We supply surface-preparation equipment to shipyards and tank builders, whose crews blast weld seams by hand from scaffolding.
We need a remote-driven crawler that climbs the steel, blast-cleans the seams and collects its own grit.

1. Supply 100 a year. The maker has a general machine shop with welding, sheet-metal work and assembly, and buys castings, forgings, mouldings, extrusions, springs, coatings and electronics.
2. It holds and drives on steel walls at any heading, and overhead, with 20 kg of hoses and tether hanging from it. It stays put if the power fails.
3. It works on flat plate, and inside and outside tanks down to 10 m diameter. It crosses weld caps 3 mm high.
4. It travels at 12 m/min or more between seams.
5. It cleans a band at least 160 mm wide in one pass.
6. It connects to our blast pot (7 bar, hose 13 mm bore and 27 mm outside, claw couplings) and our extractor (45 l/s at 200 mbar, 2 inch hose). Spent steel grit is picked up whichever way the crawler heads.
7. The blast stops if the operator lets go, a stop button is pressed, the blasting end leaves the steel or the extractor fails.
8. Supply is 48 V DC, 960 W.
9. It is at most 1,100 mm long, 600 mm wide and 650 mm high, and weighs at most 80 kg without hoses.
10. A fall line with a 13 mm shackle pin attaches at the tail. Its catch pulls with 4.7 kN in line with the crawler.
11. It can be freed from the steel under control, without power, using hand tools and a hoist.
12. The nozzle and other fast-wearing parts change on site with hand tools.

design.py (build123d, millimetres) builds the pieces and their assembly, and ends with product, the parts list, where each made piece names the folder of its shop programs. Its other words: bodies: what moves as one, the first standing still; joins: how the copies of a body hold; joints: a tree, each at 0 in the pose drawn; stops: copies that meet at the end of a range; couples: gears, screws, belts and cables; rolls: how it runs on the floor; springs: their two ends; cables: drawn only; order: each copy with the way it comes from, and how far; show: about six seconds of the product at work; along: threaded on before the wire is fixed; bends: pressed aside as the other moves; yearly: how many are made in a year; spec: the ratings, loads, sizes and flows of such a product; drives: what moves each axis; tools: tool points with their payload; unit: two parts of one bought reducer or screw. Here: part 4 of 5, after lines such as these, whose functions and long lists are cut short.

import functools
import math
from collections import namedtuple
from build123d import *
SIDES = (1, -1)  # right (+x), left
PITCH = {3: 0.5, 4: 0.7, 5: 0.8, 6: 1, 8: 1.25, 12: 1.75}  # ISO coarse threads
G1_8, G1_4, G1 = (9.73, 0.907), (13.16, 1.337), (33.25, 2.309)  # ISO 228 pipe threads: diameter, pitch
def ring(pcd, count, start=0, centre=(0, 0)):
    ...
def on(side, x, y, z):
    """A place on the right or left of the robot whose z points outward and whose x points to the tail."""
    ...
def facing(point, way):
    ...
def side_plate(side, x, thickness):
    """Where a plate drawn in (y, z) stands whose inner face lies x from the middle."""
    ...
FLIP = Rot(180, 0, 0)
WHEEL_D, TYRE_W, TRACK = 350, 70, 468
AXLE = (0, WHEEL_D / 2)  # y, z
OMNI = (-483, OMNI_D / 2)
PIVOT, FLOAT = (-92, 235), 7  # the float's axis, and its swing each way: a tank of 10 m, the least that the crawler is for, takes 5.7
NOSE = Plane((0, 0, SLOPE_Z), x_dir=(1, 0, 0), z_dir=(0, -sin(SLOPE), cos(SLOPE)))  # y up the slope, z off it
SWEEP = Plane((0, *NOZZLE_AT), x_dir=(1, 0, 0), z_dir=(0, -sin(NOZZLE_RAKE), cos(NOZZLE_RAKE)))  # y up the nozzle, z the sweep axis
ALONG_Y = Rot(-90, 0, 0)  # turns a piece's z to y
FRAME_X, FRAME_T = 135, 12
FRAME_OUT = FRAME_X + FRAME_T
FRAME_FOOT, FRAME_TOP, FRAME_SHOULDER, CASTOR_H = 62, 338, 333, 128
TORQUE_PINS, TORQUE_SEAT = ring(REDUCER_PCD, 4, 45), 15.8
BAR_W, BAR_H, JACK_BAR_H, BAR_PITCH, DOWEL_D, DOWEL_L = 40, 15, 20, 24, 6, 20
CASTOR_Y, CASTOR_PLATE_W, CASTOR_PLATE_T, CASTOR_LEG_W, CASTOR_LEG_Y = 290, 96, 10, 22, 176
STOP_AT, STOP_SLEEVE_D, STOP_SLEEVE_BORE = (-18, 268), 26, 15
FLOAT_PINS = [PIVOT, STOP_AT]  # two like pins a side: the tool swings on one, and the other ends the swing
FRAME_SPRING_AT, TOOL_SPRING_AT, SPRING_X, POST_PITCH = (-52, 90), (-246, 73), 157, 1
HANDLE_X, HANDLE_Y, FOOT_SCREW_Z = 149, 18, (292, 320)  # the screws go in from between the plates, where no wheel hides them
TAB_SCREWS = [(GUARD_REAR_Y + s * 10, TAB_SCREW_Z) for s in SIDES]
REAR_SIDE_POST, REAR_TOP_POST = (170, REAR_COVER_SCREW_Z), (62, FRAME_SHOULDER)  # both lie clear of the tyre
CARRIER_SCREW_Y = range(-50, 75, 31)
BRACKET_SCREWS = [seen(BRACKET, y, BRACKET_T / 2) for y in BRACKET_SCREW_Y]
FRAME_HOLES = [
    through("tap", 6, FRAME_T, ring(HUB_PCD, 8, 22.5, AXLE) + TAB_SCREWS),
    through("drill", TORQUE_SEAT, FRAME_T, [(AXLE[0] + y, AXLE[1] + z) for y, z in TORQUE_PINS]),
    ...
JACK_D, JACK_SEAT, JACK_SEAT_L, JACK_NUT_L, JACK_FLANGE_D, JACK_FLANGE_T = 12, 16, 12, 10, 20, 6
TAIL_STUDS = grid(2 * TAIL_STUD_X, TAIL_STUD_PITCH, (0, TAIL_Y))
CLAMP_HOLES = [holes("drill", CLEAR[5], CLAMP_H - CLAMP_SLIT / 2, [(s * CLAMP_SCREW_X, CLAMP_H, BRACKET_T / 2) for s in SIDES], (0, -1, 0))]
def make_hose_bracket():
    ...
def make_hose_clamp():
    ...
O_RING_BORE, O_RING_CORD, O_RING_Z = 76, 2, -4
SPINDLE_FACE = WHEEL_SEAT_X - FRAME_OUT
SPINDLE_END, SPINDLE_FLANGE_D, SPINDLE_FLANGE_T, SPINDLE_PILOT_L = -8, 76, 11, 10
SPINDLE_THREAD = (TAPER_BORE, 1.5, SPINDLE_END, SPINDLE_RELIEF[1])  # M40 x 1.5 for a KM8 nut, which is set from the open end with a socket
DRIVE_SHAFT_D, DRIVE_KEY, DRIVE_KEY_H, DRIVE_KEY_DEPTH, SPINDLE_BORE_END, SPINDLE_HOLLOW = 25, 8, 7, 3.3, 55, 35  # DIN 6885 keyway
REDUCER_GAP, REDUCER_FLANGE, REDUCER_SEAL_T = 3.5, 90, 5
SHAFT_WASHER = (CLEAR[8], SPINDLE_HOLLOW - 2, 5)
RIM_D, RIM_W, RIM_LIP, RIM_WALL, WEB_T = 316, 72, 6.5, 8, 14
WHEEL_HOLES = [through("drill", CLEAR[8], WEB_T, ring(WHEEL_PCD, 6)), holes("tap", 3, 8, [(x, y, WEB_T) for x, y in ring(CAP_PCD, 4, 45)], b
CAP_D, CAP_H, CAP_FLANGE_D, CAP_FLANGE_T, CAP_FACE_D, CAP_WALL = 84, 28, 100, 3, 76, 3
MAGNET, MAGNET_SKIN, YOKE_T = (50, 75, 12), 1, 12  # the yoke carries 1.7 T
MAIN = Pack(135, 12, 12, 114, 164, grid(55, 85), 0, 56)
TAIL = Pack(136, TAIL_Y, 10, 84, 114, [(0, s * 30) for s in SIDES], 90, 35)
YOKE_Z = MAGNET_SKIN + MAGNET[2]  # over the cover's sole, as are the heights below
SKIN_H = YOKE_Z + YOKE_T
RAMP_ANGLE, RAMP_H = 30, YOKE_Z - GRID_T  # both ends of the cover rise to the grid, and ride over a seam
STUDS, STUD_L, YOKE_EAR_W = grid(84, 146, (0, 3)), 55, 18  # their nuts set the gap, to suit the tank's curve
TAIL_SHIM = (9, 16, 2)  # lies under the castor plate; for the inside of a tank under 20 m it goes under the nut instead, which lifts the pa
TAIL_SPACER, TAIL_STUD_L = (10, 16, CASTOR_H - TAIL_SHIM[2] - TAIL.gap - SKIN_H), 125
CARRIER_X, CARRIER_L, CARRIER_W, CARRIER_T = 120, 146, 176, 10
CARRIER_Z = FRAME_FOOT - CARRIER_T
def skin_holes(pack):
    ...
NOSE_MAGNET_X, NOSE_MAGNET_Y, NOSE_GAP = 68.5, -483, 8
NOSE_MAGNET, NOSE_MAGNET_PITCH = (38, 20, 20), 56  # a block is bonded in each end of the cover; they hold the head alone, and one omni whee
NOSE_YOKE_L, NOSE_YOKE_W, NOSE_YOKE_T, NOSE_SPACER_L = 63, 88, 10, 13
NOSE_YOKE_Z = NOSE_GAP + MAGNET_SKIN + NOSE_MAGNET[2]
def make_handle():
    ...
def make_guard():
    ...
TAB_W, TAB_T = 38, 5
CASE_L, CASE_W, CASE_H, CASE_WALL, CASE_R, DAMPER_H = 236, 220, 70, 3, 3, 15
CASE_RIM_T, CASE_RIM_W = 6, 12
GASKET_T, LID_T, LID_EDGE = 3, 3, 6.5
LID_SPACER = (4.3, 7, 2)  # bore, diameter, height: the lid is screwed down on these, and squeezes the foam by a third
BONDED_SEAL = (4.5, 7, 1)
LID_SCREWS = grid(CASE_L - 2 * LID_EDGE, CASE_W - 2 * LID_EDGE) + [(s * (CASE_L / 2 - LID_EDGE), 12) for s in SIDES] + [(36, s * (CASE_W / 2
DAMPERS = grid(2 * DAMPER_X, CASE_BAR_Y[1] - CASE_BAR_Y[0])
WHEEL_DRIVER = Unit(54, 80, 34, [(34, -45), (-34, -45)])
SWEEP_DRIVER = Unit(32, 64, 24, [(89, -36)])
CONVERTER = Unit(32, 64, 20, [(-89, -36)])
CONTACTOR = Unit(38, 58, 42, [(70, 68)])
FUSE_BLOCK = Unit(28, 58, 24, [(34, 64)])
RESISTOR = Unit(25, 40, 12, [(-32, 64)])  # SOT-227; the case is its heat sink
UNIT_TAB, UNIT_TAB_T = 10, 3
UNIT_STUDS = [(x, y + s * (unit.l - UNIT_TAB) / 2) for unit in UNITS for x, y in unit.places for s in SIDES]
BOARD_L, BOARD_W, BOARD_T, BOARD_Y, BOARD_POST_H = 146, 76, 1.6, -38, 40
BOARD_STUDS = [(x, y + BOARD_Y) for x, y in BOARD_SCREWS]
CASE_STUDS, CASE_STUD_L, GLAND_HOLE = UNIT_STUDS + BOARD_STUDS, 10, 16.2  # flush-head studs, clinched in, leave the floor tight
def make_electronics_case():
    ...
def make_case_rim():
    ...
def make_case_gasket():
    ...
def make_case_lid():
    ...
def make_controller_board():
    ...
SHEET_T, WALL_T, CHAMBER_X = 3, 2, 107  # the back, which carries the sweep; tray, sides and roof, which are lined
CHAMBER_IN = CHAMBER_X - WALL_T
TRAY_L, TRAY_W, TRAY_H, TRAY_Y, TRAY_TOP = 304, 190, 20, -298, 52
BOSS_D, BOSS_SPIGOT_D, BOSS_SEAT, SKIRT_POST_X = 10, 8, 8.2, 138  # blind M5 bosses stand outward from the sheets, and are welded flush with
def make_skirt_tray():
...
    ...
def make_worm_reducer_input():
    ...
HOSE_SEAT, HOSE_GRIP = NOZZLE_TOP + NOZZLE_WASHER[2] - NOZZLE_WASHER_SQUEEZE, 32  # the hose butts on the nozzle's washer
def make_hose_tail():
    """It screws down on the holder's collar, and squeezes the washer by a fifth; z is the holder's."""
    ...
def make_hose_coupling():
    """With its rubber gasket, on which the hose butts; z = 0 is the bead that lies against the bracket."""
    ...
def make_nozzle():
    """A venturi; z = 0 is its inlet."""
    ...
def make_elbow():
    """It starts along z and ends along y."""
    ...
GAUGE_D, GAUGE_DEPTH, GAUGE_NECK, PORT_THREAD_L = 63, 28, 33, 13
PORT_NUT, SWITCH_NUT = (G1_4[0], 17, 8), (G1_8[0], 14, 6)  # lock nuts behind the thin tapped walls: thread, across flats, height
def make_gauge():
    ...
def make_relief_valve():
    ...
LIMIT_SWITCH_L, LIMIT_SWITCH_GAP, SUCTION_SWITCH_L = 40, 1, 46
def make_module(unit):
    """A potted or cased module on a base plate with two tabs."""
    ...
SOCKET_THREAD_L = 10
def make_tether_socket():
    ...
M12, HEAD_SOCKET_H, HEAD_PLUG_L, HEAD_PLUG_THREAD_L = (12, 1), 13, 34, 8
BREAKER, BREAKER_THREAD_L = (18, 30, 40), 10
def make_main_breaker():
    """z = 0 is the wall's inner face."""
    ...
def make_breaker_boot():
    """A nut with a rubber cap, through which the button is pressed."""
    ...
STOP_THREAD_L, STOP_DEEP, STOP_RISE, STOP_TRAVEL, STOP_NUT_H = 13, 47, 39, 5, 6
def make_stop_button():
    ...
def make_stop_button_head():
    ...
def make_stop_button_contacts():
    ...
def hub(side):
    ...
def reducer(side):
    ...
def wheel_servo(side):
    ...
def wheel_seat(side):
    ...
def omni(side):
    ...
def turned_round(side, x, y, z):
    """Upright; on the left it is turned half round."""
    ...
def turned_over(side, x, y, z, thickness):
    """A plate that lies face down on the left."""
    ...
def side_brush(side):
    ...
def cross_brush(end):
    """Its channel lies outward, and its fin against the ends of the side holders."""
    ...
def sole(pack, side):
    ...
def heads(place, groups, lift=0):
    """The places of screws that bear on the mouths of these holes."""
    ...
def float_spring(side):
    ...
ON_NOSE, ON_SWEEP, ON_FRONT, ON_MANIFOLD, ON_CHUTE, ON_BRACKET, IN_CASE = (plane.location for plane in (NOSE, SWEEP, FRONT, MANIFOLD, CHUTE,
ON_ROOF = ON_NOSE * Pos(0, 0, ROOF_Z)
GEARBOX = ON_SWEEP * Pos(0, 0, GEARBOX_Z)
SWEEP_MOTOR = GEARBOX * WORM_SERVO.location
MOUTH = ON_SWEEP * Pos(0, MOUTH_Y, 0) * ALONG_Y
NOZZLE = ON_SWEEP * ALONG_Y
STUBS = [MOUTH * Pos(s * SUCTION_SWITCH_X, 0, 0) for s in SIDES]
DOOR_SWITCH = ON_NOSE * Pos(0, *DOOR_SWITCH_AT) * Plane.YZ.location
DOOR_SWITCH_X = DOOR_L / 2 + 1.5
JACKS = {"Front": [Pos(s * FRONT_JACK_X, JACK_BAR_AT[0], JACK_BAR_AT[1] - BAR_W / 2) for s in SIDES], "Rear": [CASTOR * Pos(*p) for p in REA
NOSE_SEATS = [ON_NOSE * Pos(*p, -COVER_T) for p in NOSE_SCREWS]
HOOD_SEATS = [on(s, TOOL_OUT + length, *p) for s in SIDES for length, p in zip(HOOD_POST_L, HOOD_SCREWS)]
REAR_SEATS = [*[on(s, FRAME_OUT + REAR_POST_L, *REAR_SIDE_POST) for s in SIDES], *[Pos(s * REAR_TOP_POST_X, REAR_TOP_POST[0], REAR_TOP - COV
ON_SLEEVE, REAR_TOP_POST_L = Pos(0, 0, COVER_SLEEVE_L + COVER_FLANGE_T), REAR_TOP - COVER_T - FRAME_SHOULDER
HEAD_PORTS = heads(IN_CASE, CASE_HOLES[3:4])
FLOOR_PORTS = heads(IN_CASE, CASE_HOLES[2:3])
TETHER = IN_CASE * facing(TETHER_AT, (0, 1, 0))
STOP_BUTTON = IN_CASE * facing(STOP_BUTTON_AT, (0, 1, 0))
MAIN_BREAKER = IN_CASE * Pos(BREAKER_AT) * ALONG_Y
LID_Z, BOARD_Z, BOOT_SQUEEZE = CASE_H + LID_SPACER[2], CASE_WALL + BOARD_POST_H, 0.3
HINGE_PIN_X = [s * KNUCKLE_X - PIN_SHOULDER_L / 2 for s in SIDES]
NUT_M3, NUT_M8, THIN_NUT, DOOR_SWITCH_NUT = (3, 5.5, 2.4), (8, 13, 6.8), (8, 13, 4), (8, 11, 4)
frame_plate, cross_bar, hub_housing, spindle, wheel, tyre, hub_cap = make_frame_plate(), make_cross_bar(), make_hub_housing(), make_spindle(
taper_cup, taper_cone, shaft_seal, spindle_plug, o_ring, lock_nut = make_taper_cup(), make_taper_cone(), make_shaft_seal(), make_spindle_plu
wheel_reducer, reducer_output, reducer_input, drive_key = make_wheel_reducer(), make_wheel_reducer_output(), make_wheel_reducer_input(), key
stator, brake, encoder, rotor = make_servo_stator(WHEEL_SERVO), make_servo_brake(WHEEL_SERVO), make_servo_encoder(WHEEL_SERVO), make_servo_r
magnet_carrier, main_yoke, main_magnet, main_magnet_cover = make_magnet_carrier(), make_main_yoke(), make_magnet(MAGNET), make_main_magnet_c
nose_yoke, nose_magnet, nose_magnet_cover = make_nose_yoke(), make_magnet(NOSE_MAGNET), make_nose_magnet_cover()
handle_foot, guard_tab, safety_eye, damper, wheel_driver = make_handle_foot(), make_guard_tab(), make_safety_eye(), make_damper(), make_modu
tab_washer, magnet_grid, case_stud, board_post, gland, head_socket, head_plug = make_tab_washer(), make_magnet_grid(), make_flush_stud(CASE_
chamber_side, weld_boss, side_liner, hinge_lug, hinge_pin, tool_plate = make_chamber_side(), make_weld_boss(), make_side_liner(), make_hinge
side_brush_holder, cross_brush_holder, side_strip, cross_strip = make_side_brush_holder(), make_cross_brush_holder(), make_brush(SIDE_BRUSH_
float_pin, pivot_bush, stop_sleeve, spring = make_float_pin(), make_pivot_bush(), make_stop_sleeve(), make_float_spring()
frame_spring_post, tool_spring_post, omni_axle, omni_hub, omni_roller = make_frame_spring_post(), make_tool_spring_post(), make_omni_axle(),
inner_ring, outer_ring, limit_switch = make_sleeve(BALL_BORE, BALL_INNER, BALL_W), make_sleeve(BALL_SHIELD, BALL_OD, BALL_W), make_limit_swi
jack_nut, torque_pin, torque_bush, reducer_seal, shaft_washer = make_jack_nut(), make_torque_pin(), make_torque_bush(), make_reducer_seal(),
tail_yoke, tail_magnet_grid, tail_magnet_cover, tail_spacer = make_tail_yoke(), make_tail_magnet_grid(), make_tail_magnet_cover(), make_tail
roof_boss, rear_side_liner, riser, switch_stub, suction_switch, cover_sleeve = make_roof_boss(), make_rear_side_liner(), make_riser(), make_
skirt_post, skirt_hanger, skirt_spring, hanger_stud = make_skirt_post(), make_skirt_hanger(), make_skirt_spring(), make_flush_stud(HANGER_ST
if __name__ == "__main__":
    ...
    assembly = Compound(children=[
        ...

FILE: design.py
        *[hub(s) * Pos(0, 0, SPINDLE_FACE + SPINDLE_PILOT_L - 1) * FLIP * spindle_plug for s in SIDES],  # Spindle plug
        *[reducer(s) * wheel_reducer for s in SIDES],  # Wheel reducer
        *[reducer(s) * reducer_output for s in SIDES],  # Wheel reducer output
        *[wheel_servo(s) * reducer_input for s in SIDES],  # Wheel reducer input
        *[reducer(s) * DRIVE_KEY_AT * drive_key for s in SIDES],  # Drive key
        *[reducer(s) * Pos(*p, -REDUCER_FLANGE_T) * FLIP * screw("Reducer screw") for s in SIDES for p in TORQUE_PINS],  # Reducer screw
        *[reducer(s) * Pos(*p) * torque_pin for s in SIDES for p in TORQUE_PINS],  # Torque pin
        *[reducer(s) * Pos(*p, REDUCER_GAP) * torque_bush for s in SIDES for p in TORQUE_PINS],  # Torque bush
        *[reducer(s) * reducer_seal for s in SIDES],  # Reducer seal
        *[hub(s) * Pos(0, 0, SPINDLE_BORE_END) * shaft_washer for s in SIDES],  # Shaft washer
        *[hub(s) * Pos(0, 0, SPINDLE_BORE_END + SHAFT_WASHER[2]) * screw("Shaft screw") for s in SIDES],  # Shaft screw
        *[wheel_servo(s) * stator for s in SIDES],  # Wheel servo stator
        *[wheel_servo(s) * brake for s in SIDES],  # Wheel servo brake
        *[wheel_servo(s) * encoder for s in SIDES],  # Wheel servo encoder
        *[wheel_servo(s) * rotor for s in SIDES],  # Wheel servo rotor
        *[place * screw("Wheel servo screw") for s in SIDES for place in heads(wheel_servo(s), servo_seat(WHEEL_SERVO)[1:], WHEEL_SERVO.flange)],  # Wheel servo screw
        *[wheel_seat(s) * wheel for s in SIDES],  # Wheel
        *[on(s, TRACK / 2, *AXLE) * tyre for s in SIDES],  # Tyre
        *[place * screw("Wheel screw") for s in SIDES for place in heads(wheel_seat(s), WHEEL_HOLES[:1])],  # Wheel screw
        *[wheel_seat(s) * Pos(0, 0, WEB_T) * hub_cap for s in SIDES],  # Hub cap
        *[place * screw("Cap screw") for s in SIDES for place in heads(wheel_seat(s), WHEEL_HOLES[1:], CAP_FLANGE_T)],  # Cap screw
        *[turned_over(s, CARRIER_X, 0, CARRIER_Z, CARRIER_T) * magnet_carrier for s in SIDES],  # Magnet carrier
        *[Pos(s * (FRAME_X + FRAME_T / 2), y, CARRIER_Z) * FLIP * screw("Carrier screw") for s in SIDES for y in CARRIER_SCREW_Y],  # Carrier screw
        *[Pos(s * MAIN.x, MAIN.y, MAIN.gap + YOKE_Z) * main_yoke for s in SIDES],  # Main yoke
        *[sole(TAIL, s) * Pos(0, 0, YOKE_Z) * tail_yoke for s in SIDES],  # Tail yoke
        *[sole(MAIN, s) * Pos(0, 0, RAMP_H) * magnet_grid for s in SIDES],  # Magnet grid
        *[sole(TAIL, s) * Pos(0, 0, RAMP_H) * tail_magnet_grid for s in SIDES],  # Tail magnet grid
        *[sole(pack, s) * Location((*p, MAGNET_SKIN), (0, 0, pack.turn)) * main_magnet for pack in (MAIN, TAIL) for s in SIDES for p in pack.blocks],  # Main magnet
        *[sole(MAIN, s) * main_magnet_cover for s in SIDES],  # Main magnet cover
        *[sole(TAIL, s) * tail_magnet_cover for s in SIDES],  # Tail magnet cover
        *[place * screw("Magnet cover screw") for pack in (MAIN, TAIL) for s in SIDES for place in heads(sole(pack, s), skin_holes(pack))],  # Magnet cover screw
        *[Pos(s * (MAIN.x + x), y, MAIN.gap + YOKE_Z + STUD_L + 1) * screw("Magnet stud") for s in SIDES for x, y in STUDS],  # Magnet stud
        *[Pos(s * (MAIN.x + x), y, CARRIER_Z) * FLIP * make_nut(*NUT_M8) for s in SIDES for x, y in STUDS],  # Lower stud nut
        *[Pos(s * (MAIN.x + x), y, FRAME_FOOT) * make_nut(*NUT_M8) for s in SIDES for x, y in STUDS],  # Upper stud nut
        *[Pos(*p, TAIL.gap + YOKE_Z + TAIL_STUD_L + 1) * screw("Tail stud") for p in TAIL_STUDS],  # Tail stud
        *[Pos(*p, TAIL.gap + SKIN_H) * tail_spacer for p in TAIL_STUDS],  # Tail spacer
        *[Pos(*p, CASTOR_H - TAIL_SHIM[2]) * make_sleeve(*TAIL_SHIM) for p in TAIL_STUDS],  # Tail shim
        *[Pos(*p, CASTOR_H + CASTOR_PLATE_T) * make_nut(*NUT_M8) for p in TAIL_STUDS],  # Tail stud nut
        *[IN_CASE * Pos(*p, -DAMPER_H) * damper for p in DAMPERS],  # Case damper
        IN_CASE * make_electronics_case(),  # Electronics case-1
        IN_CASE * Pos(0, 0, CASE_H - CASE_RIM_T) * make_case_rim(),  # Case rim-1
        *[IN_CASE * Pos(*p) * case_stud for p in CASE_STUDS],  # Case stud
        *[IN_CASE * Pos(*p, CASE_WALL) * make_sleeve(*BONDED_SEAL) for p in DAMPERS],  # Damper screw seal
        *[IN_CASE * Pos(*p, CASE_WALL + BONDED_SEAL[2]) * screw("Damper screw") for p in DAMPERS],  # Damper screw
        *[IN_CASE * Pos(*p, CASE_WALL) * wheel_driver for p in WHEEL_DRIVER.places],  # Wheel driver
        IN_CASE * Pos(*SWEEP_DRIVER.places[0], CASE_WALL) * make_module(SWEEP_DRIVER),  # Sweep driver-1
        IN_CASE * Pos(*CONVERTER.places[0], CASE_WALL) * make_module(CONVERTER),  # Converter-1
        IN_CASE * Pos(*CONTACTOR.places[0], CASE_WALL) * make_module(CONTACTOR),  # Contactor-1
        IN_CASE * Pos(*FUSE_BLOCK.places[0], CASE_WALL) * make_module(FUSE_BLOCK),  # Fuse block-1
        MAIN_BREAKER * Pos(0, 0, -CASE_WALL) * make_main_breaker(),  # Main breaker-1
        MAIN_BREAKER * make_breaker_boot(),  # Breaker boot-1
        IN_CASE * Pos(*RESISTOR.places[0], CASE_WALL) * make_module(RESISTOR),  # Braking resistor-1
        *[IN_CASE * Pos(*p, CASE_WALL + UNIT_TAB_T) * make_nut(*NUT_M3) for p in UNIT_STUDS],  # Module nut
        *[IN_CASE * Pos(*p, CASE_WALL) * board_post for p in BOARD_STUDS],  # Board post
        IN_CASE * Pos(0, BOARD_Y, BOARD_Z) * make_controller_board(),  # Controller board-1
        *[IN_CASE * Pos(*p, BOARD_Z + BOARD_T) * screw("Board screw") for p in BOARD_STUDS],  # Board screw
        *[place * gland for place in FLOOR_PORTS],  # Motor gland

        HEAD_PORTS[0] * head_socket,  # Motor socket-1
        HEAD_PORTS[1] * head_socket,  # Encoder socket-1
        *[place * head_socket for place in HEAD_PORTS[2:]],  # Sensor socket
        *[place * Pos(0, 0, -CASE_WALL) * FLIP * make_nut(*PANEL_NUT) for place in FLOOR_PORTS + HEAD_PORTS],  # Panel nut
        HEAD_PORTS[0] * Pos(0, 0, HEAD_SOCKET_H) * head_plug,  # Motor plug-1
        HEAD_PORTS[1] * Pos(0, 0, HEAD_SOCKET_H) * head_plug,  # Encoder plug-1
        *[place * Pos(0, 0, HEAD_SOCKET_H) * head_plug for place in HEAD_PORTS[2:]],  # Sensor plug
        TETHER * make_tether_socket(),  # Tether socket-1
        TETHER * Pos(0, 0, -CASE_WALL) * FLIP * make_nut(*TETHER_NUT),  # Tether socket nut-1
        STOP_BUTTON * make_stop_button(),  # Stop button-1
        STOP_BUTTON * make_stop_button_head(),  # Stop button head-1
        STOP_BUTTON * Pos(0, 0, -CASE_WALL - STOP_NUT_H) * make_sleeve(22, 29, STOP_NUT_H),  # Stop button nut-1
        STOP_BUTTON * make_stop_button_contacts(),  # Stop button contacts-1
        IN_CASE * Pos(0, 0, CASE_H) * make_case_gasket(),  # Case gasket-1
        *[IN_CASE * Pos(*p, CASE_H) * make_sleeve(*LID_SPACER) for p in LID_SCREWS],  # Lid spacer
        IN_CASE * Pos(0, 0, LID_Z) * make_case_lid(),  # Case lid-1
        *[IN_CASE * Pos(*p, LID_Z + LID_T) * make_sleeve(*BONDED_SEAL) for p in LID_SCREWS],  # Lid screw seal
        *[IN_CASE * Pos(*p, LID_Z + LID_T + BONDED_SEAL[2]) * screw("Lid screw") for p in LID_SCREWS],  # Lid screw
        Pos(0, 0, 0) * make_handle(),  # Handle-1
        Pos(0, 0, 0) * make_guard(),  # Guard-1
        *[turned_round(s, HANDLE_X, HANDLE_Y, FRAME_TOP) * handle_foot for s in SIDES],  # Handle foot
        *[on(s, FRAME_X, HANDLE_Y, z) * FLIP * screw("Foot screw") for s in SIDES for z in FOOT_SCREW_Z],  # Foot screw
        *[side_plate(s, FRAME_OUT, TAB_T) * guard_tab for s in SIDES],  # Guard tab
        *[on(s, FRAME_OUT + TAB_T, *p) * screw("Tab screw") for s in SIDES for p in TAB_SCREWS],  # Tab screw
        Pos(0, 0, 0) * make_rear_cover(),  # Rear cover-1
        *[on(s, FRAME_OUT, *REAR_SIDE_POST) * make_standoff(REAR_POST_L) for s in SIDES],  # Rear cover post
        *[Pos(s * REAR_TOP_POST_X, *REAR_TOP_POST) * make_standoff(REAR_TOP_POST_L) for s in SIDES],  # Rear cover top post
        *[seat * ON_SLEEVE * screw("Rear cover screw") for seat in REAR_SEATS],  # Rear cover screw
        *[on(s, FRAME_OUT, *p) * float_pin for s in SIDES for p in FLOAT_PINS],  # Float pin
        *[place * screw("Float pin screw") for s in SIDES for p in FLOAT_PINS for place in heads(on(s, FRAME_OUT, *p), FLOAT_PIN_HOLES)],  # Float pin screw
        *[on(s, CHAMBER_X, *STOP_AT) * stop_sleeve for s in SIDES],  # Stop sleeve
        *[on(s, FRAME_OUT, *FRAME_SPRING_AT) * frame_spring_post for s in SIDES],  # Frame spring post
        *[facing(*float_spring(s)) * spring for s in SIDES],  # Float spring
        *[side_plate(s, CHAMBER_X, TOOL_T) * tool_plate for s in SIDES],  # Tool plate
        *[on(s, TOOL_OUT, *p) * make_sleeve(*TOOL_WASHER) for s in SIDES for p in TOOL_SCREWS],  # Tool washer
        *[on(s, TOOL_OUT + TOOL_WASHER[2], *p) * screw("Tool screw") for s in SIDES for p in TOOL_SCREWS],  # Tool screw
        *[on(s, TOOL_OUT, *FRONT_SCREW) * screw("Front screw") for s in SIDES],  # Front screw
        *[on(s, CHAMBER_X - FRONT_DOWEL_L / 2, *FRONT_DOWEL) * make_dowel(FRONT_DOWEL_D, FRONT_DOWEL_L) for s in SIDES],  # Tool dowel
        Pos(0, *TOOL_TIE_AT) * Rot(0, 90, 0) * make_tool_tie(),  # Tool tie-1
        *[on(s, TOOL_OUT, *TOOL_TIE_AT) * make_sleeve(*TIE_WASHER) for s in SIDES],  # Tool tie washer
        *[on(s, TOOL_OUT + TIE_WASHER[2], *TOOL_TIE_AT) * screw("Tool tie screw") for s in SIDES],  # Tool tie screw
        *[on(s, TOOL_OUT, *PIVOT) * pivot_bush for s in SIDES],  # Pivot bush
        *[on(s, TOOL_OUT, *TOOL_SPRING_AT) * tool_spring_post for s in SIDES],  # Tool spring post
        Pos(0, TRAY_Y, TRAY_TOP) * FLIP * make_skirt_tray(),  # Skirt tray-1
        Pos(0, 0, TRAY_TOP) * make_chamber_floor(),  # Chamber floor-1
        ON_FRONT * make_chamber_front(),  # Chamber front-1
        ON_CHUTE * make_chute(),  # Chute-1
        ON_SWEEP * make_chamber_back(),  # Chamber back-1
        ON_ROOF * Pos(0, 0, -WALL_T) * make_chamber_roof(),  # Chamber roof-1
        *[side_plate(s, CHAMBER_IN, WALL_T) * chamber_side for s in SIDES],  # Chamber side
        *[on(s, CHAMBER_X, *p) * weld_boss for s in SIDES for p in TOOL_SCREWS],  # Weld boss
        *[ON_ROOF * Pos(*p) * roof_boss for p in NOSE_SCREWS],  # Roof boss
        ON_ROOF * Pos(0, DOOR_SCREW_Y, -WALL_T) * make_door_boss(),  # Door boss-1
        *[side_plate(s, CHAMBER_IN - LINER_T, LINER_T) * side_liner for s in SIDES],  # Side liner
        *[side_plate(s, CHAMBER_IN - LINER_T, LINER_T) * rear_side_liner for s in SIDES],  # Rear side liner
        ON_SWEEP * Pos(0, BACK_LINER_Y, BACK_Z + SHEET_T) * make_back_liner(),  # Back liner-1
        ON_ROOF * Pos(0, 0, -WALL_T - LINER_T) * make_roof_liner(),  # Roof liner-1
        ON_CHUTE * Pos(0, 0, CHUTE_T) * make_chute_liner(),  # Chute liner-1
        ON_CHUTE * make_chute_cover(),  # Chute cover-1
        *[ON_SWEEP * Pos(s * RISER_X, RISER_FOOT, RISER_Z) * ALONG_Y * riser for s in SIDES],  # Riser
        Pos(0, TRAY_Y, CEILING - LINER_T) * make_tray_liner(),  # Tray liner-1
        Pos(0, TRAY_Y, CEILING - LINER_T) * make_pickup_trough(),  # Pickup trough-1
        ON_ROOF * Pos(0, DOOR_MIDDLE, DOOR_GAP - LINER_T) * make_door_liner(),  # Door liner-1
        *[ON_ROOF * Pos(x - LUG_W, HINGE_Y, 0) * Plane.YZ.location * hinge_lug for x in HINGE_PIN_X],  # Hinge lug
        *[ON_ROOF * facing((x, HINGE_Y, HINGE_H), (1, 0, 0)) * hinge_pin for x in HINGE_PIN_X],  # Hinge pin
        ON_ROOF * Pos(0, DOOR_MIDDLE, 0) * make_door_seal(),  # Door seal-1
        ON_ROOF * Pos(0, 0, DOOR_GAP) * make_door(),  # Door-1
        ON_ROOF * Pos(0, DOOR_SCREW_Y, DOOR_GAP + KNUCKLE_H) * make_door_screw(),  # Door screw-1
        DOOR_SWITCH * Pos(0, 0, DOOR_SWITCH_X) * limit_switch,  # Door switch-1
        DOOR_SWITCH * Pos(0, 0, TOOL_OUT) * make_nut(*DOOR_SWITCH_NUT),  # Door switch nut-1
        *[side_brush(s) * side_brush_holder for s in SIDES],  # Side brush holder
        *[cross_brush(s) * cross_brush_holder for s in SIDES],  # Cross brush holder
        *[side_brush(s) * side_strip for s in SIDES],  # Side brush
        *[cross_brush(s) * cross_strip for s in SIDES],  # Cross brush
        *[place * FLIP * hanger_stud for s in SIDES for place in heads(side_brush(s), SIDE_HOLDER_HOLES)],  # Hanger stud
        *[turned_round(s, SKIRT_POST_X, TRAY_Y, HANGER_TOP) * FLIP * skirt_hanger for s in SIDES],  # Skirt hanger
        *[place * FLIP * make_nut(*NUT_M3) for s in SIDES for place in heads(side_brush(s), SIDE_HOLDER_HOLES, -HOLDER_WALL - HANGER_T)],  # Hanger nut
        *[Pos(s * SKIRT_POST_X, TRAY_Y, TRAY_TOP) * skirt_post for s in SIDES],  # Skirt post
        *[Pos(s * SKIRT_POST_X, TRAY_Y, HANGER_TOP) * skirt_spring for s in SIDES],  # Skirt spring
        *[Pos(s * SKIRT_POST_X, TRAY_Y, SKIRT_POST_TOP) * make_sleeve(*TOOL_WASHER) for s in SIDES],  # Skirt washer
        *[Pos(s * SKIRT_POST_X, TRAY_Y, SKIRT_POST_TOP + TOOL_WASHER[2]) * screw("Skirt screw") for s in SIDES],  # Skirt screw
        ON_FRONT * Pos(0, 0, FRONT_T) * make_manifold_gasket(),  # Manifold gasket-1
        ON_MANIFOLD * make_manifold(),  # Manifold-1
        *[place * screw("Manifold screw") for place in heads(ON_MANIFOLD, MANIFOLD_HOLES[:1])],  # Manifold screw
        ON_MANIFOLD * Pos(0, PORT_Z, PLENUM_DEPTH) * make_elbow_spigot(),  # Elbow spigot-1
        ON_MANIFOLD * facing((0, PORT_Z - SPIGOT_PROFILE[1][0] / 2 - SCREWS["Elbow screw"][2], ELBOW_SCREW_Z), (0, -1, 0)) * screw("Elbow screw"),  # Elbow screw-1
        ON_MANIFOLD * Pos(0, PORT_Z, ELBOW_Z) * make_elbow(),  # Suction elbow-1
        ON_MANIFOLD * Pos(0, PORT_Z + ELBOW_R, ELBOW_Z + ELBOW_R) * ALONG_Y * make_suction_socket(),  # Suction socket-1
        ON_MANIFOLD * facing(*TAPPINGS[0]) * make_relief_valve(),  # Relief valve-1
        ON_MANIFOLD * facing(*TAPPINGS[1]) * make_gauge(),  # Vacuum gauge-1
        *[ON_MANIFOLD * facing(*tapping) * Pos(0, 0, -PLENUM_WALL) * FLIP * make_nut(*PORT_NUT) for tapping in TAPPINGS],  # Port nut
        *[Pos(s * NOSE_MAGNET_X, NOSE_MAGNET_Y, NOSE_YOKE_Z) * nose_yoke for s in SIDES],  # Nose yoke
        *[Pos(s * NOSE_MAGNET_X, NOSE_MAGNET_Y + j * NOSE_MAGNET_PITCH / 2, NOSE_GAP + MAGNET_SKIN) * nose_magnet for s in SIDES for j in SIDES],  # Nose magnet
        *[Pos(s * NOSE_MAGNET_X, NOSE_MAGNET_Y, NOSE_GAP) * nose_magnet_cover for s in SIDES],  # Nose magnet cover
        *[Pos(x, y, TRAY_TOP - NOSE_SPACER_L) * make_sleeve(5.3, 10, NOSE_SPACER_L) for x, y, _ in FLOOR_HOLES[0].points],  # Nose magnet spacer
        *[Pos(x, y, NOSE_YOKE_Z) * FLIP * screw("Nose magnet screw") for x, y, _ in FLOOR_HOLES[0].points],  # Nose magnet screw
        *[on(s, TOOL_OUT, *OMNI) * omni_axle for s in SIDES],  # Omni axle
        *[place * screw("Axle screw") for s in SIDES for place in heads(on(s, TOOL_OUT, *OMNI), OMNI_AXLE_HOLES[:1])],  # Axle screw
        *[omni(s) * omni_hub for s in SIDES],  # Omni hub
        *[omni(s) * place * omni_roller for s in SIDES for place in ROLLER_PLACES],  # Omni roller
        *[omni(s) * Pos(0, 0, z) * outer_ring for s in SIDES for z in OMNI_BEARING_Z],  # Omni bearing outer ring
        *[omni(s) * Pos(0, 0, z) * inner_ring for s in SIDES for z in OMNI_BEARING_Z],  # Omni bearing inner ring
        *[omni(s) * Pos(0, 0, -OMNI_BEARING_Z[1]) * make_sleeve(BALL_BORE + 0.2, 16, 2 * OMNI_BEARING_Z[1]) for s in SIDES],  # Omni spacer
        *[omni(s) * Pos(0, 0, OMNI_BEARING_Z[1] + BALL_W) * make_sleeve(*WASHER) for s in SIDES],  # Omni washer
        *[omni(s) * Pos(0, 0, OMNI_BEARING_Z[1] + BALL_W + WASHER[2]) * screw("Omni screw") for s in SIDES],  # Omni screw
        ON_BRACKET * make_hose_bracket(),  # Hose bracket-1
        *[on(s, FRAME_OUT, *p) * screw("Bracket screw") for s in SIDES for p in BRACKET_SCREWS],  # Bracket screw
        ON_BRACKET * make_hose_coupling(),  # Hose coupling-1
        ON_BRACKET * make_hose_clamp(),  # Hose clamp-1
        *[place * screw("Clamp screw") for place in heads(ON_BRACKET, CLAMP_HOLES)],  # Clamp screw
        ON_SWEEP * Pos(0, 0, BLOCK_Z) * make_sweep_block(),  # Sweep block-1
        *[ON_SWEEP * facing((x, MOUTH_Y - SHEET_T, BLOCK_Z + BLOCK_T / 2), (0, -1, 0)) * screw("Block screw") for x in BLOCK_SCREW_X],  # Block screw
        *[GEARBOX * Pos(0, 0, -k * BALL_W) * outer_ring for k in (2, 1)],  # Sweep bearing outer ring
        *[GEARBOX * Pos(0, 0, -k * BALL_W) * inner_ring for k in (2, 1)],  # Sweep bearing inner ring
        *[ON_SWEEP * Pos(*p, FLAG_Z - 1) * make_dowel(HARD_STOP_D, HARD_STOP_L) for p in HARD_STOPS],  # Sweep stop
        *[ON_SWEEP * Pos(*p, FLAG_Z + FLAG_T + LIMIT_SWITCH_GAP) * limit_switch for p in LIMIT_SWITCHES],  # Limit switch
        *[GEARBOX * Pos(*p) * make_nut(*THIN_NUT) for p in LIMIT_SWITCHES],  # Limit switch nut
        GEARBOX * make_worm_reducer(),  # Worm reducer-1
        GEARBOX * make_worm_reducer_output(),  # Worm reducer output-1
        SWEEP_MOTOR * make_worm_reducer_input(),  # Worm reducer input-1
        *[ON_SWEEP * Pos(*p, BLOCK_Z) * FLIP * screw("Worm reducer screw") for p in ring(GEARBOX_PCD, 4, 45)],  # Worm reducer screw
        SWEEP_MOTOR * make_servo_stator(SWEEP_SERVO),  # Sweep servo stator-1
        SWEEP_MOTOR * make_servo_encoder(SWEEP_SERVO),  # Sweep servo encoder-1
        SWEEP_MOTOR * make_servo_rotor(SWEEP_SERVO),  # Sweep servo rotor-1
        *[place * screw("Sweep servo screw") for place in heads(SWEEP_MOTOR, servo_seat(SWEEP_SERVO)[1:], SWEEP_SERVO.flange)],  # Sweep servo screw
        ON_SWEEP * make_sweep_shaft(),  # Sweep shaft-1
        ON_SWEEP * Pos(BALL_BORE / 2 - SWEEP_KEY_SINK, 0, SWEEP_KEY_Z) * key_body(SWEEP_KEY, SWEEP_KEY_L, SWEEP_KEY),  # Sweep key-1
        GEARBOX * Pos(0, 0, GEARBOX_W) * make_sleeve(*WASHER),  # Sweep shaft washer-1
        GEARBOX * Pos(0, 0, GEARBOX_W + WASHER[2]) * screw("Sweep shaft screw"),  # Sweep shaft screw-1
        ON_SWEEP * make_sweep_arm(),  # Sweep arm-1
        ON_SWEEP * Pos(0, ARM_Y[0] + 1, ARM_PIN_Z) * ALONG_Y * make_dowel(ARM_PIN_D, ARM_Y[1] - ARM_Y[0] - 2),  # Arm pin-1
        ON_SWEEP * Pos(0, 0, FLAG_Z) * make_sweep_flag(),  # Sweep flag-1
        *[ON_SWEEP * Pos(s * FLAG_SCREW_X, 0, FLAG_Z + FLAG_T) * screw("Flag screw") for s in SIDES],  # Flag screw
        NOZZLE * make_nozzle_holder(),  # Nozzle holder-1
        *[place * screw("Holder set screw") for place in heads(ON_SWEEP, ARM_HOLES[3:], 0.98)],  # Holder set screw
        NOZZLE * Pos(0, 0, NOZZLE_TOP) * make_nozzle(),  # Blast nozzle-1
        NOZZLE * Pos(0, 0, NOZZLE_TOP) * make_sleeve(*NOZZLE_WASHER),  # Nozzle washer-1
        NOZZLE * make_hose_tail(),  # Hose tail-1
        MOUTH * make_boot(),  # Boot-1
        MOUTH * Pos(0, 0, BOOT_T - BOOT_SQUEEZE) * make_boot_ring(),  # Boot ring-1
        *[MOUTH * Pos(*p, BOOT_T - BOOT_SQUEEZE + SHEET_T) * screw("Boot screw") for p in BOOT_SCREWS],  # Boot screw
        *[place * switch_stub for place in STUBS],  # Switch stub
        *[place * Pos(0, 0, STUB_H) * suction_switch for place in STUBS],  # Suction switch
        *[place * Pos(0, 0, -SHEET_T) * FLIP * make_nut(*SWITCH_NUT) for place in STUBS],  # Suction switch nut
        Pos(0, 0, 0) * make_nose_cover(),  # Nose cover-1
        *[seat * ON_SLEEVE * screw("Nose cover screw") for seat in NOSE_SEATS],  # Nose cover screw
        ON_NOSE * make_hood(),  # Hood-1
        *[on(s, TOOL_OUT, *HOOD_SCREWS[0]) * make_standoff(HOOD_POST_L[0]) for s in SIDES],  # Upper hood post
        *[on(s, TOOL_OUT, *HOOD_SCREWS[1]) * make_standoff(HOOD_POST_L[1]) for s in SIDES],  # Lower hood post
        *[seat * ON_SLEEVE * screw("Hood screw") for seat in HOOD_SEATS],  # Hood screw
        *[seat * cover_sleeve for seat in NOSE_SEATS + HOOD_SEATS + REAR_SEATS],  # Cover sleeve
        *[seat * Pos(0, 0, COVER_SLEEVE_L - COVER_WASHER[2]) * make_sleeve(*COVER_WASHER) for seat in NOSE_SEATS + HOOD_SEATS + REAR_SEATS],  # Cover washer
    ])


# ---------------------------------------------------------------- the product

def one(name, number=1):
    return f"{name}-{number}"


def every(name, count):
    return [one(name, k + 1) for k in range(count)]


def sided(name, side, each=1):
    """The copies of one side; those of the right side come first."""
    return every(name, 2 * each)[:each] if side > 0 else every(name, 2 * each)[each:]


def its(name, side):
    return sided(name, side)[0]


def thread(male, size, start, end):
    d, pitch = size if isinstance(size, tuple) else (size, PITCH[size])
    start, end = (list(p) if isinstance(p, tuple) else [0, 0, p] for p in (start, end))
    return {"male": male, "d": d, "pitch": pitch, "from": start, "to": end}


def tapped(groups, place=Location()):
    """The threads of the tapped ones among hole groups."""
    def moved(point):
        return tuple((place * Pos(point)).position)

    return [thread(False, (g.d, g.pitch), moved(p), moved(Vector(p) + Vector(g.way) * g.depth)) for g in groups if g.kind == "tap" for p in g.points]


def stud_thread(stud):
    return [thread(True, stud.thread[:2], *stud.thread[2:])]


def made(material, finish, threads=None):
    return {"material": material, "finish": finish, **({"threads": threads} if threads else {})}


def bought(name, material, finish, grams, threads=None):
    return {"bought": name, "grams": grams, **made(material, finish, threads)}


def standoff(length, grams):
    name = f"male-female hexagon standoff M5 x {length} + {STANDOFF_STUD}, {STANDOFF_AF} across flats, with a locking patch, nickel-plated brass"
    return bought(name, "brass", "nickel-plated", grams, [thread(True, 5, 0, -STANDOFF_STUD), thread(False, 5, length, length - STANDOFF_TAPPED)])


def connector(name, kind):
    """A socket in the case's front, and the plug on its lead."""
    inner = thread(False, M12, HEAD_SOCKET_H, HEAD_SOCKET_H - HEAD_PLUG_THREAD_L - 1)
    return {f"{name} socket": bought(f"panel socket M12, {kind}, with leads and O-ring, IP67", "brass", "nickel-plated", 18, [thread(True, PANEL_THREAD, 0, -SOCKET_THREAD_L), inner]),
            f"{name} plug": bought(f"cable plug M12, {kind}, moulded on, with cord grip, IP67", "TPU on a brass nut", "black plastic", 12, [thread(True, M12, 0, -HEAD_PLUG_THREAD_L)])}

AL, AL_SHEET, STEEL, INOX, COVER = "aluminium 6061-T6", "aluminium 5052-H32", "mild steel S235", "stainless steel 304", "ABS"
BLACK_AL, BLACK_PAINT, GREY_PAINT, BRIGHT, BLACK_RUBBER = "black anodised", "#1b1b1c paint", "#6b747d paint", "stainless steel", "black rubber"
MADE = {
    "Frame plate": made(AL, BLACK_AL, tapped(FRAME_HOLES)), "Cross bar": made(AL, BLACK_AL), "Castor plate": made(AL, BLACK_AL), "Hub housing": made(AL, BLACK_AL),
    "Spindle": made("alloy steel 42CrMo4", "blackened steel"), "Wheel": made("aluminium A356", BLACK_PAINT), "Tyre": made("rubber NR", BLACK_RUBBER), "Hub cap": made(AL, BLACK_AL),
    "Magnet carrier": made(AL, BLACK_AL), "Main yoke": made(STEEL, "zinc steel"), "Main magnet cover": made(INOX, BRIGHT), "Nose yoke": made(STEEL, "zinc steel"), "Nose magnet cover": made(INOX, BRIGHT),
    "Handle": made(STEEL, BLACK_PAINT), "Guard": made(STEEL, BLACK_PAINT), "Handle foot": made(STEEL, BLACK_PAINT), "Guard tab": made(STEEL, BLACK_PAINT),
    "Electronics case": made(AL_SHEET, "#8c9aa8 paint"), "Case gasket": made("foam", BLACK_RUBBER), "Case lid": made(AL, "#8c9aa8 paint"), "Controller board": made("FR4", "green"),
    "Skirt tray": made(INOX, BRIGHT), "Chamber floor": made(INOX, BRIGHT), "Chamber front": made(INOX, BRIGHT), "Chamber back": made(INOX, BRIGHT), "Chamber roof": made(INOX, BRIGHT),
    "Chamber side": made(INOX, BRIGHT), "Side liner": made("rubber NR", BLACK_RUBBER), "Back liner": made("rubber NR", BLACK_RUBBER), "Roof liner": made("rubber NR", BLACK_RUBBER),
    "Door": made(AL, "#4a4a4c paint"), "Door seal": made("foam", BLACK_RUBBER), "Hinge lug": made(INOX, BRIGHT),
    "Side brush holder": made("aluminium 6063-T6", "aluminium"), "Cross brush holder": made("aluminium 6063-T6", "aluminium"),
    "Manifold": made(INOX, BRIGHT), "Manifold gasket": made("rubber NBR", BLACK_RUBBER), "Suction socket": made(INOX, BRIGHT),
    "Tool plate": made(AL, BLACK_AL, tapped(TOOL_HOLES)), "Float pin": made(INOX, BRIGHT), "Weld boss": made(INOX, BRIGHT), "Stop sleeve": made("TPU", BLACK_RUBBER),
    "Frame spring post": made(INOX, BRIGHT, stud_thread(FRAME_POST)), "Tool spring post": made(INOX, BRIGHT, stud_thread(TOOL_POST)), "Float spring": made(INOX, BRIGHT),
    "Omni axle": made("alloy steel 42CrMo4", "blackened steel"), "Hose bracket": made(AL, BLACK_AL),
    "Sweep block": made(AL, "aluminium"), "Sweep shaft": made(INOX, BRIGHT), "Sweep arm": made(AL, "aluminium"), "Sweep flag": made(STEEL, "zinc steel"),
    "Nozzle holder": made(AL, "aluminium", [thread(True, G1, NOZZLE_TOP, HOLDER_RELIEF[2])]), "Boot": made("rubber NR", BLACK_RUBBER), "Boot ring": made(INOX, BRIGHT),
    "Nose cover": made(COVER, GREY_PAINT), "Hood": made(COVER, GREY_PAINT), "Rear cover": made(COVER, GREY_PAINT), "Door boss": made(INOX, BRIGHT),
    "Frame tie": made(AL, BLACK_AL), "Safety eye": made(INOX, BRIGHT), "Hose clamp": made(AL, BLACK_AL), "Magnet grid": made(AL_SHEET, "aluminium"), "Case rim": made(AL_SHEET, "#8c9aa8 paint"),
    "Chute": made(INOX, BRIGHT), "Chute liner": made("rubber NR", BLACK_RUBBER), "Door liner": made("rubber NR", BLACK_RUBBER), "Tool tie": made(AL, BLACK_AL),
    "Jack bar": made(AL, BLACK_AL), "Jack nut": made("phosphor bronze", "bronze"), "Tail yoke": made(STEEL, "zinc steel"), "Tail magnet grid": made(AL_SHEET, "aluminium"),
    "Tail magnet cover": made(INOX, BRIGHT), "Tail spacer": made(AL, BLACK_AL), "Torque pin": made(INOX, BRIGHT), "Torque bush": made("TPU", BLACK_RUBBER), "Reducer seal": made("foam", BLACK_RUBBER),
    "Shaft washer": made(STEEL, "zinc steel"), "Roof boss": made(INOX, BRIGHT), "Skirt post": made(INOX, BRIGHT), "Skirt hanger": made(INOX, BRIGHT), "Skirt spring": made(INOX, BRIGHT),
    **{name: made("rubber NR", BLACK_RUBBER) for name in ("Rear side liner", "Tray liner", "Pickup trough", "Chute cover", "Riser")},
    "Elbow spigot": made(INOX, BRIGHT), "Switch stub": made(INOX, BRIGHT, stud_thread(SWITCH_STUB) + tapped(STUB_BORES)),
}
STANDARD = {
    **{name: f"{standard} M{d}x{length}" for name, (standard, d, length) in SCREWS.items()},
    "Bar dowel": f"ISO2338 {DOWEL_D}x{DOWEL_L}", "Sweep stop": f"ISO2338 {HARD_STOP_D}x{HARD_STOP_L}", "Arm pin": "ISO2338 4x20", "Hub O-ring": f"ORING {O_RING_BORE}x{O_RING_CORD}",
    "Tool dowel": f"ISO2338 {FRONT_DOWEL_D}x{FRONT_DOWEL_L}", "Case stud": f"STUD M3x{CASE_STUD_L}", "Module nut": "ISO4032 M3",
    "Lower stud nut": "ISO4032 M8", "Upper stud nut": "ISO4032 M8", "Limit switch nut": "ISO4035 M8x1", "Motor gland": "GLAND M16",
    "Jack pin": f"ISO2338 {JACK_PIN_D}x{JACK_PIN_L}", "Tail stud nut": "ISO4032 M8", "Hanger stud": f"STUD M3x{HANGER_STUD_L}", "Hanger nut": "ISO4032 M3",
    **{f"{where} bearing {which} ring": "BEARING 6001" for where in ("Omni", "Sweep") for which in ("inner", "outer")},
}
TAPER, CASTOR_NAME = "taper roller bearing 32008, 40 x 68 x 19", "plate castor with a 100 mm polyurethane wheel, 128 high, rated 300 kg"
REDUCER_NAME, WORM_NAME = "right-angle planetary reducer 80 mm, 200:1, 140 N m, shaft 25, IP65", "worm gearbox 25 mm, 30:1, hollow output 12 mm, 12 N m"
WHEEL_SERVO_NAME = "brushless servo motor 60 mm, 48 V 400 W, 1.27 N m, 3000 rpm, with 24 V 1.3 N m spring brake and encoder, IP65"
SWEEP_SERVO_NAME = "brushless servo motor 40 mm, 48 V 100 W, 0.32 N m, 3000 rpm, with encoder, IP65"
OMNI_NAME, STOP_NAME = "double-row omni wheel 100 x 40, 60 kg", "latching emergency stop, 22 mm, red 40 mm mushroom head, two NC contacts rated 24 V 6 A"
WASHER_NAME, BRUSH_NAME = "large washer ISO 7093 M5, 5.3 x 15 x 1.2, stainless", "strip brush 4 x 24, nylon bristles in a steel back"
BOUGHT = {
    "Hub bearing cup": bought(TAPER, "bearing steel 100Cr6", "ground steel", 89), "Hub bearing cone": bought(TAPER, "bearing steel 100Cr6", "ground steel", 181),
    "Hub seal": bought("rotary shaft seal 50 x 72 x 8, type AS, nbr", "rubber", BLACK_RUBBER, 37), "Spindle plug": bought("gearbox end cap 35 x 8, nbr on steel", "rubber", BLACK_RUBBER, 10),
    "Spindle nut": bought("slotted shaft nut KM8, M40 x 1.5", "steel", "blackened steel", 85, [thread(False, SPINDLE_THREAD[:2], 0, LOCK_NUT_H)]),
    "Spindle washer": bought("tab washer MB8, 40 x 62 x 1.25", "steel", "blackened steel", 12),
    "Wheel reducer": bought(REDUCER_NAME, "steel and aluminium", BLACK_PAINT, 2600, tapped(servo_seat(WHEEL_SERVO), REDUCER_SERVO.location)),
    "Wheel reducer output": bought(REDUCER_NAME, "hardened steel", "steel", 1205, tapped(DRIVE_SHAFT_HOLES)), "Wheel reducer input": bought(REDUCER_NAME, "hardened steel", "steel", 200),
    "Drive key": bought("round-ended key 8 x 7 x 50, DIN 6885", "steel C45", "steel", 21), "Sweep key": bought("round-ended key 4 x 4 x 20, DIN 6885", "steel C45", "steel", 2.4),
    "Wheel servo stator": bought(WHEEL_SERVO_NAME, "aluminium, steel and copper", BLACK_PAINT, 850), "Wheel servo rotor": bought(WHEEL_SERVO_NAME, "steel", "steel", 380),
    "Wheel servo brake": bought(WHEEL_SERVO_NAME, "steel and copper", BLACK_PAINT, 400), "Wheel servo encoder": bought(WHEEL_SERVO_NAME, "PBT-GF30", "black plastic", 90),
    "Worm reducer": bought(WORM_NAME, "aluminium", "aluminium", 450, tapped(servo_seat(SWEEP_SERVO), WORM_SERVO.location) + tapped(GEARBOX_HOLES)),
    "Worm reducer output": bought(WORM_NAME, "phosphor bronze", "bronze", 140), "Worm reducer input": bought(WORM_NAME, "hardened steel", "steel", 70),
    "Sweep servo stator": bought(SWEEP_SERVO_NAME, "aluminium, steel and copper", BLACK_PAINT, 320), "Sweep servo rotor": bought(SWEEP_SERVO_NAME, "steel", "steel", 100),
    "Sweep servo encoder": bought(SWEEP_SERVO_NAME, "PBT-GF30", "black plastic", 40),
    "Castor top": bought(CASTOR_NAME, "zinc steel", "zinc steel", 350), "Castor fork": bought(CASTOR_NAME, "zinc steel", "zinc steel", 400), "Castor wheel": bought(CASTOR_NAME, "rubber", BLACK_RUBBER, 198),
    "Omni hub": bought(OMNI_NAME, "PA6-GF30", "black plastic", 130), "Omni roller": bought(OMNI_NAME, "polyurethane on a steel pin", "black plastic", 12),
    "Omni spacer": bought("spacer tube 12.2 x 16 x 22, stainless", INOX, BRIGHT, 14), "Omni washer": bought(WASHER_NAME, INOX, BRIGHT, 1.5), "Sweep shaft washer": bought(WASHER_NAME, INOX, BRIGHT, 1.5),
    "Tool tie washer": bought("thick washer DIN 6340 M6, 6.4 x 17 x 3", "hardened steel", "blackened steel", 4.6),
    **{f"{name} washer": bought("thick washer DIN 7349 M5, 5.3 x 15 x 2, stainless", INOX, BRIGHT, 2.4) for name in ("Tool", "Skirt")},
    "Cover sleeve": bought("flanged spacer sleeve M5, 5.3 x 7 x 5.3, flange 11 x 1, stainless", INOX, BRIGHT, 1.1), "Cover washer": bought("flat rubber washer 7 x 14 x 1.5, epdm", "rubber", BLACK_RUBBER, 0.2),
    **{f"{end} jack screw": bought(f"swivel-pad thrust screw M12 x {length + JACK_NECK}, hexagon socket, cross hole 3, pad 25, grade 8.8", "steel", "blackened steel", grams, [thread(True, JACK_D, 0, length)])
       for (end, length), grams in zip(JACK_L.items(), (194, 168))},
    "Main magnet": bought("NdFeB block magnet N45, 75 x 50 x 12, nickel-plated", "NdFeB", "nickel-plated", 338), "Nose magnet": bought("NdFeB block magnet N45, 38 x 20 x 20, nickel-plated", "NdFeB", "nickel-plated", 114),
    "Tail shim": bought("washer DIN 1441, 9 x 16 x 2, stainless", INOX, BRIGHT, 2.2),
    "Nose magnet spacer": bought(f"round spacer M5 x {NOSE_SPACER_L}, plain, outside 10, stainless", INOX, BRIGHT, 6),
    "Pivot bush": bought("flanged plain bush 16 x 18 x 12, flange 24, plastic", "filled pa6 with solid lubricant", "dark grey plastic", 1.2),
    "Case damper": bought("buffer mount 15 x 15 M4, stud 10 mm and tapped hole", "zinc steel plates on an elastomer", "black", 7.6, [thread(True, 4, 0, -DAMPER_STUD), thread(False, 4, DAMPER_H, DAMPER_H - DAMPER_TAPPED)]),
    **{f"{name} screw seal": bought("bonded sealing washer M4, 4.5 x 7 x 1", INOX, BRIGHT, 0.2) for name in ("Damper", "Lid")},
    "Lid spacer": bought("round spacer M4 x 2, plain, outside 7, stainless", INOX, BRIGHT, 0.4),
    "Wheel driver": bought("servo driver 48 V, 15 A rated, 35 A peak, CANopen, safe torque off, with brake and chopper outputs", "aluminium", BLACK_AL, 220),
    "Sweep driver": bought("servo driver 48 V, 5 A rated, 12 A peak, CANopen, safe torque off", "aluminium", BLACK_AL, 80),
    "Converter": bought("DC-DC converter 48 V to 24 V, 60 W, fused", "aluminium", "aluminium", 90), "Contactor": bought("sealed DC contactor 80 V 50 A with a mirror contact, coil 24 V 4 W", "PA6-GF30", "black plastic", 190),
    "Main breaker": bought("push-to-reset thermal circuit breaker 40 A 58 V DC, trip-free, bushing M12 x 1", "PA6-GF30", "black plastic", 45, [thread(True, M12, 0, BREAKER_THREAD_L)]),
    "Breaker boot": bought("sealing cap with nut M12 x 1 for a push-button breaker, IP67", "silicone on a brass nut", "black plastic", 6, [thread(False, M12, 0, 8)]),
    "Fuse block": bought("bolt-down fuse block, three ways, with 5 x 20 fuses 125 V DC: one T 2 A, two T 200 mA", "PA6-GF30", "black plastic", 30),
    "Braking resistor": bought("chassis-mount power resistor 10 ohm 200 W, SOT-227", "PA6-GF30", "black plastic", 30),
    "Tether socket": bought("hybrid panel socket M23, 2 poles 40 A and 10 signal poles, keyed, IP67", "brass", "nickel-plated", 70, [thread(True, TETHER_THREAD, 0, -SOCKET_THREAD_L)]),
    "Tether socket nut": bought("lock nut M24 x 1.5, 28 across flats, 4 high", "brass", "nickel-plated", 7, [thread(False, TETHER_THREAD, 0, TETHER_NUT[2])]),
    "Panel nut": bought("lock nut M16 x 1.5, 19 across flats, 3 high", "brass", "nickel-plated", 3, [thread(False, PANEL_THREAD, 0, PANEL_NUT[2])]),
    **connector("Motor", "L-coded, 4 poles 16 A"), **connector("Encoder", "A-coded, 8 poles"), **connector("Sensor", "A-coded, 4 poles"),
    "Stop button": bought(STOP_NAME, "pa6", "black plastic", 14, [thread(True, (22, 1.5), -0.5, -STOP_THREAD_L)]), "Stop button head": bought(STOP_NAME, "pa6", "red plastic", 14),
    "Stop button nut": bought(STOP_NAME, "pa6", "grey plastic", 4, [thread(False, (22, 1.5), 0, STOP_NUT_H)]), "Stop button contacts": bought(STOP_NAME, "pa6", "grey plastic", 28),
    "Board post": bought(f"female-female hexagon standoff M3 x {BOARD_POST_H}, 5.5 across flats, nickel-plated brass", "brass", "nickel-plated", 8, tapped(BOARD_POST_HOLES)),
    "Rear cover post": standoff(REAR_POST_L, 22), "Rear cover top post": standoff(REAR_TOP_POST_L, 10),
    "Upper hood post": standoff(HOOD_POST_L[0], 10), "Lower hood post": standoff(HOOD_POST_L[1], 11.5),
    "Hinge pin": bought("shoulder screw 6 x 10, M5, ISO 7379, stainless", INOX, BRIGHT, 5.9, [thread(True, 5, 0, -PIN_THREAD_L)]),
    "Door screw": bought("captive spade-head thumb screw M5 x 18, necked, thread 7 long, stainless", INOX, BRIGHT, 14, [thread(True, 5, -KNUCKLE_H, -THUMB_SCREW_L)]),
    "Side brush": bought(f"{BRUSH_NAME}, {SIDE_BRUSH_L} long", "PA6", "black plastic", 27), "Cross brush": bought(f"{BRUSH_NAME}, {CROSS_BRUSH_L} long", "PA6", "black plastic", 44),
    "Suction elbow": bought(f"weld elbow 90 degrees, {ELBOW_D} x {ELBOW_WALL}, radius {ELBOW_R}, stainless 304, faced inside with sprayed tungsten carbide to a bore of {ELBOW_BORE}", INOX, BRIGHT, 63),
    "Vacuum gauge": bought("back-entry vacuum gauge 63, -100 to 0 mbar, long stem G1/4, stainless", INOX, BRIGHT, 170, [thread(True, G1_4, 0, -PORT_THREAD_L)]),
    "Relief valve": bought("adjustable vacuum relief valve G1/4, stainless", INOX, BRIGHT, 55, [thread(True, G1_4, 0, -PORT_THREAD_L)]),
    "Blast nozzle": bought("boron carbide venturi blast nozzle 20 x 82, bore 4, flanged", "boron carbide", "dark grey", 55),
    "Nozzle washer": bought("flat rubber washer 13 x 30 x 2, nbr", "rubber", BLACK_RUBBER, 1.4),
    "Hose tail": bought("external end for 13 x 27 blast hose, female G1, with four hose screws, 12 bar, aluminium", "aluminium", "aluminium", 72, [thread(False, G1, HOLDER_COLLAR, HOSE_SEAT)]),
    "Hose coupling": bought("external claw coupling for 13 x 27 blast hose, with gasket, safety pin and four hose screws, 12 bar, aluminium", "aluminium", "aluminium", 135),
    "Limit switch": bought("inductive proximity switch M8 x 1, 2 mm, 24 V PNP", INOX, BRIGHT, 12, [thread(True, (8, 1), 0, LIMIT_SWITCH_L - 6)]),
    "Door switch": bought("all-metal inductive proximity switch M8 x 1, 3 mm on aluminium, 24 V PNP 0.2 A, IP67", INOX, BRIGHT, 12, [thread(True, (8, 1), 0, LIMIT_SWITCH_L - 6)]),
    "Door switch nut": bought("hex lock nut M8 x 1, 11 across flats, 4 high", INOX, BRIGHT, 1.7, [thread(False, (8, 1), 0, DOOR_SWITCH_NUT[2])]),
    "Suction switch": bought("low vacuum switch G1/8, adjustable 0.5 to 10 mbar, 24 V PNP 0.2 A", INOX, BRIGHT, 45, [thread(True, G1_8, 0, -SWITCH_THREAD_L)]),
    "Suction switch nut": bought("hex lock nut G1/8, 14 across flats, 6 high", INOX, BRIGHT, 4.5, [thread(False, G1_8, 0, SWITCH_NUT[2])]),
    "Port nut": bought("hex lock nut G1/4, 17 across flats, 8 high", INOX, BRIGHT, 7, [thread(False, G1_4, 0, PORT_NUT[2])]),
}


def put(copies, way=None, travel=60):
    step = {"put": [copies] if isinstance(copies, str) else list(copies)}
    return step if way is None else {**step, "from": list(way), "travel": travel}


def group(name, *steps):
    return {"group": name, "steps": list(steps)}


def back(way):
    return tuple(-c for c in way)


ABOVE, BELOW, AHEAD, BEHIND, RIGHT, LEFT = (0, 0, 1), (0, 0, -1), (0, -1, 0), (0, 1, 0), (1, 0, 0), (-1, 0, 0)
OFF_SLOPE, UP_SLOPE, UP_SHAFT, UP_NOZZLE = (tuple(v) for v in (NOSE.z_dir, NOSE.y_dir, SWEEP.z_dir, SWEEP.y_dir))
HAND = {1: "right", -1: "left"}
Jack = namedtuple("Jack", "name screw pin nut place travel")
JACK_SETS = [Jack(f"{end.lower()} {HAND[s]} jack", its(f"{end} jack screw", s), one("Jack pin", number), one("Jack nut", number), place, JACK_L[end] - JACK_FLANGE_T - JACK_NUT_L - JACK_PIN_DOWN - JACK_PIN_D / 2)
             for number, (end, s, place) in enumerate([(end, s, place) for end in JACKS for s, place in zip(SIDES, JACKS[end])], 1)]


def drive_side(s):
    """Hub, reducer and servo on one frame plate."""
    out, inward, hand = (s, 0, 0), (-s, 0, 0), HAND[s]
    cups, cones = sided("Hub bearing cup", s, 2), sided("Hub bearing cone", s, 2)
    return [
        group(f"{hand} hub", put(its("Hub housing", s)), put([cups[0], cones[0]], out), put(its("Hub seal", s), out), put(its("Spindle", s), out, 110), put([cups[1], cones[1]], inward),
              put(its("Spindle washer", s), inward), put(its("Spindle nut", s), inward), put(its("Hub O-ring", s), inward)),
        group(f"{hand} gear motor", put([its(f"Wheel reducer{part}", s) for part in ("", " output", " input")]), put(its("Drive key", s), BEHIND, 20),
              put([its(f"Wheel servo {part}", s) for part in ("stator", "rotor", "brake", "encoder")], BEHIND), put(sided("Wheel servo screw", s, 4), BEHIND, 170),
              put(sided("Torque pin", s, 4), out), put(sided("Reducer screw", s, 4), inward, 140), put(its("Reducer seal", s), out, 80)),
        group(f"{hand} side", put(its("Frame plate", s)), put(f"@{hand} hub", out), put(sided("Hub screw", s, 8), out, 100), put(sided("Torque bush", s, 4), inward), put(f"@{hand} gear motor", inward, 80),
              *[put(its(name, s), out) for name in ("Shaft washer", "Shaft screw", "Spindle plug")],
              put(sided("Bar dowel", s, 3), inward), put(its("Magnet carrier", s), BELOW), put(sided("Carrier screw", s, len(CARRIER_SCREW_Y)), BELOW), put(its("Frame spring post", s), out),
              put(its("Rear cover post", s), out), put(its("Rear cover top post", s), ABOVE)),
    ]


def pack_copies(name, pack, side, each, each_main):
    """Those of one pack; the main packs' copies come first."""
    first = 2 * each_main * (pack is TAIL) + each * (side < 0)
    return every(name, first + each)[first:]


def blocks(pack, side):
    return pack_copies("Main magnet", pack, side, len(pack.blocks), len(MAIN.blocks))


def magnets(s):
    def filled(pack, grid_name, cover_name):
        screws = pack_copies("Magnet cover screw", pack, s, 4, 4)
        return [put(its(grid_name, s), BELOW), *[put(block, BELOW) for block in blocks(pack, s)], put(its(cover_name, s), BELOW), put(screws[:2], (s, 0, 0)), put(screws[2:], (-s, 0, 0))]

    main, tail, nuts = f"{HAND[s]} magnets", f"{HAND[s]} tail magnets", sided("Upper stud nut", s, 4)
    return [
        group(main, put(its("Main yoke", s)), put(sided("Magnet stud", s, 4), ABOVE), put(sided("Lower stud nut", s, 4), ABOVE), *filled(MAIN, "Magnet grid", "Main magnet cover")),
        put(f"@{main}", BELOW, 90), {"put": nuts[:2], "path": [[0, 0, 22], [s * 80, 0, 0]]}, {"put": nuts[2:], "path": [[0, 0, 22], [-s * 95, 0, 0], [0, 0, -150]]},
        group(tail, put(its("Tail yoke", s)), put(sided("Tail stud", s, 2), ABOVE), *[put(sided(name, s, 2), ABOVE, 130) for name in ("Tail spacer", "Tail shim")], *filled(TAIL, "Tail magnet grid", "Tail magnet cover")),
        put(f"@{tail}", BELOW, 150), put(sided("Tail stud nut", s, 2), ABOVE, 20),
    ]


def tool_side(s):
    """Tool plate, omni wheel and nose magnets of one side."""
    out, inward, hand = (s, 0, 0), (-s, 0, 0), HAND[s]
    rings = list(zip(sided("Omni bearing outer ring", s, 2), sided("Omni bearing inner ring", s, 2)))
    return [
        group(f"{hand} tool plate", put(its("Tool plate", s)), put([its(name, s) for name in ("Pivot bush", "Omni axle", "Tool spring post", "Upper hood post", "Lower hood post")], out),
              put(sided("Axle screw", s, 4), out)),
        put(its("Tool dowel", s), out), {"put": [f"@{hand} tool plate"], "path": [[s * 12, 0, 0], [0, 0, 330]]}, *[put(one("Tool tie"), inward, 20)] * (s > 0),
        put(its("Tool tie washer", s), out), put(its("Tool tie screw", s), out), put(its("Front screw", s), out), *[put(sided(name, s, len(TOOL_SCREWS)), out) for name in ("Tool washer", "Tool screw")],
        group(f"{hand} omni wheel", put([its("Omni hub", s), *sided("Omni roller", s, 2 * ROLLERS)]), put(rings[0], inward), put(its("Omni spacer", s), out), put(rings[1], out)),
        put(f"@{hand} omni wheel", out), put(its("Omni washer", s), out), put(its("Omni screw", s), out),
        group(f"{hand} nose magnets", put(its("Nose magnet cover", s)), *[put(block, ABOVE) for block in sided("Nose magnet", s, 2)], put(its("Nose yoke", s), ABOVE)),
        put(sided("Nose magnet spacer", s, 4), BELOW), put(f"@{hand} nose magnets", BELOW), put(sided("Nose magnet screw", s, 4), BELOW),
    ]
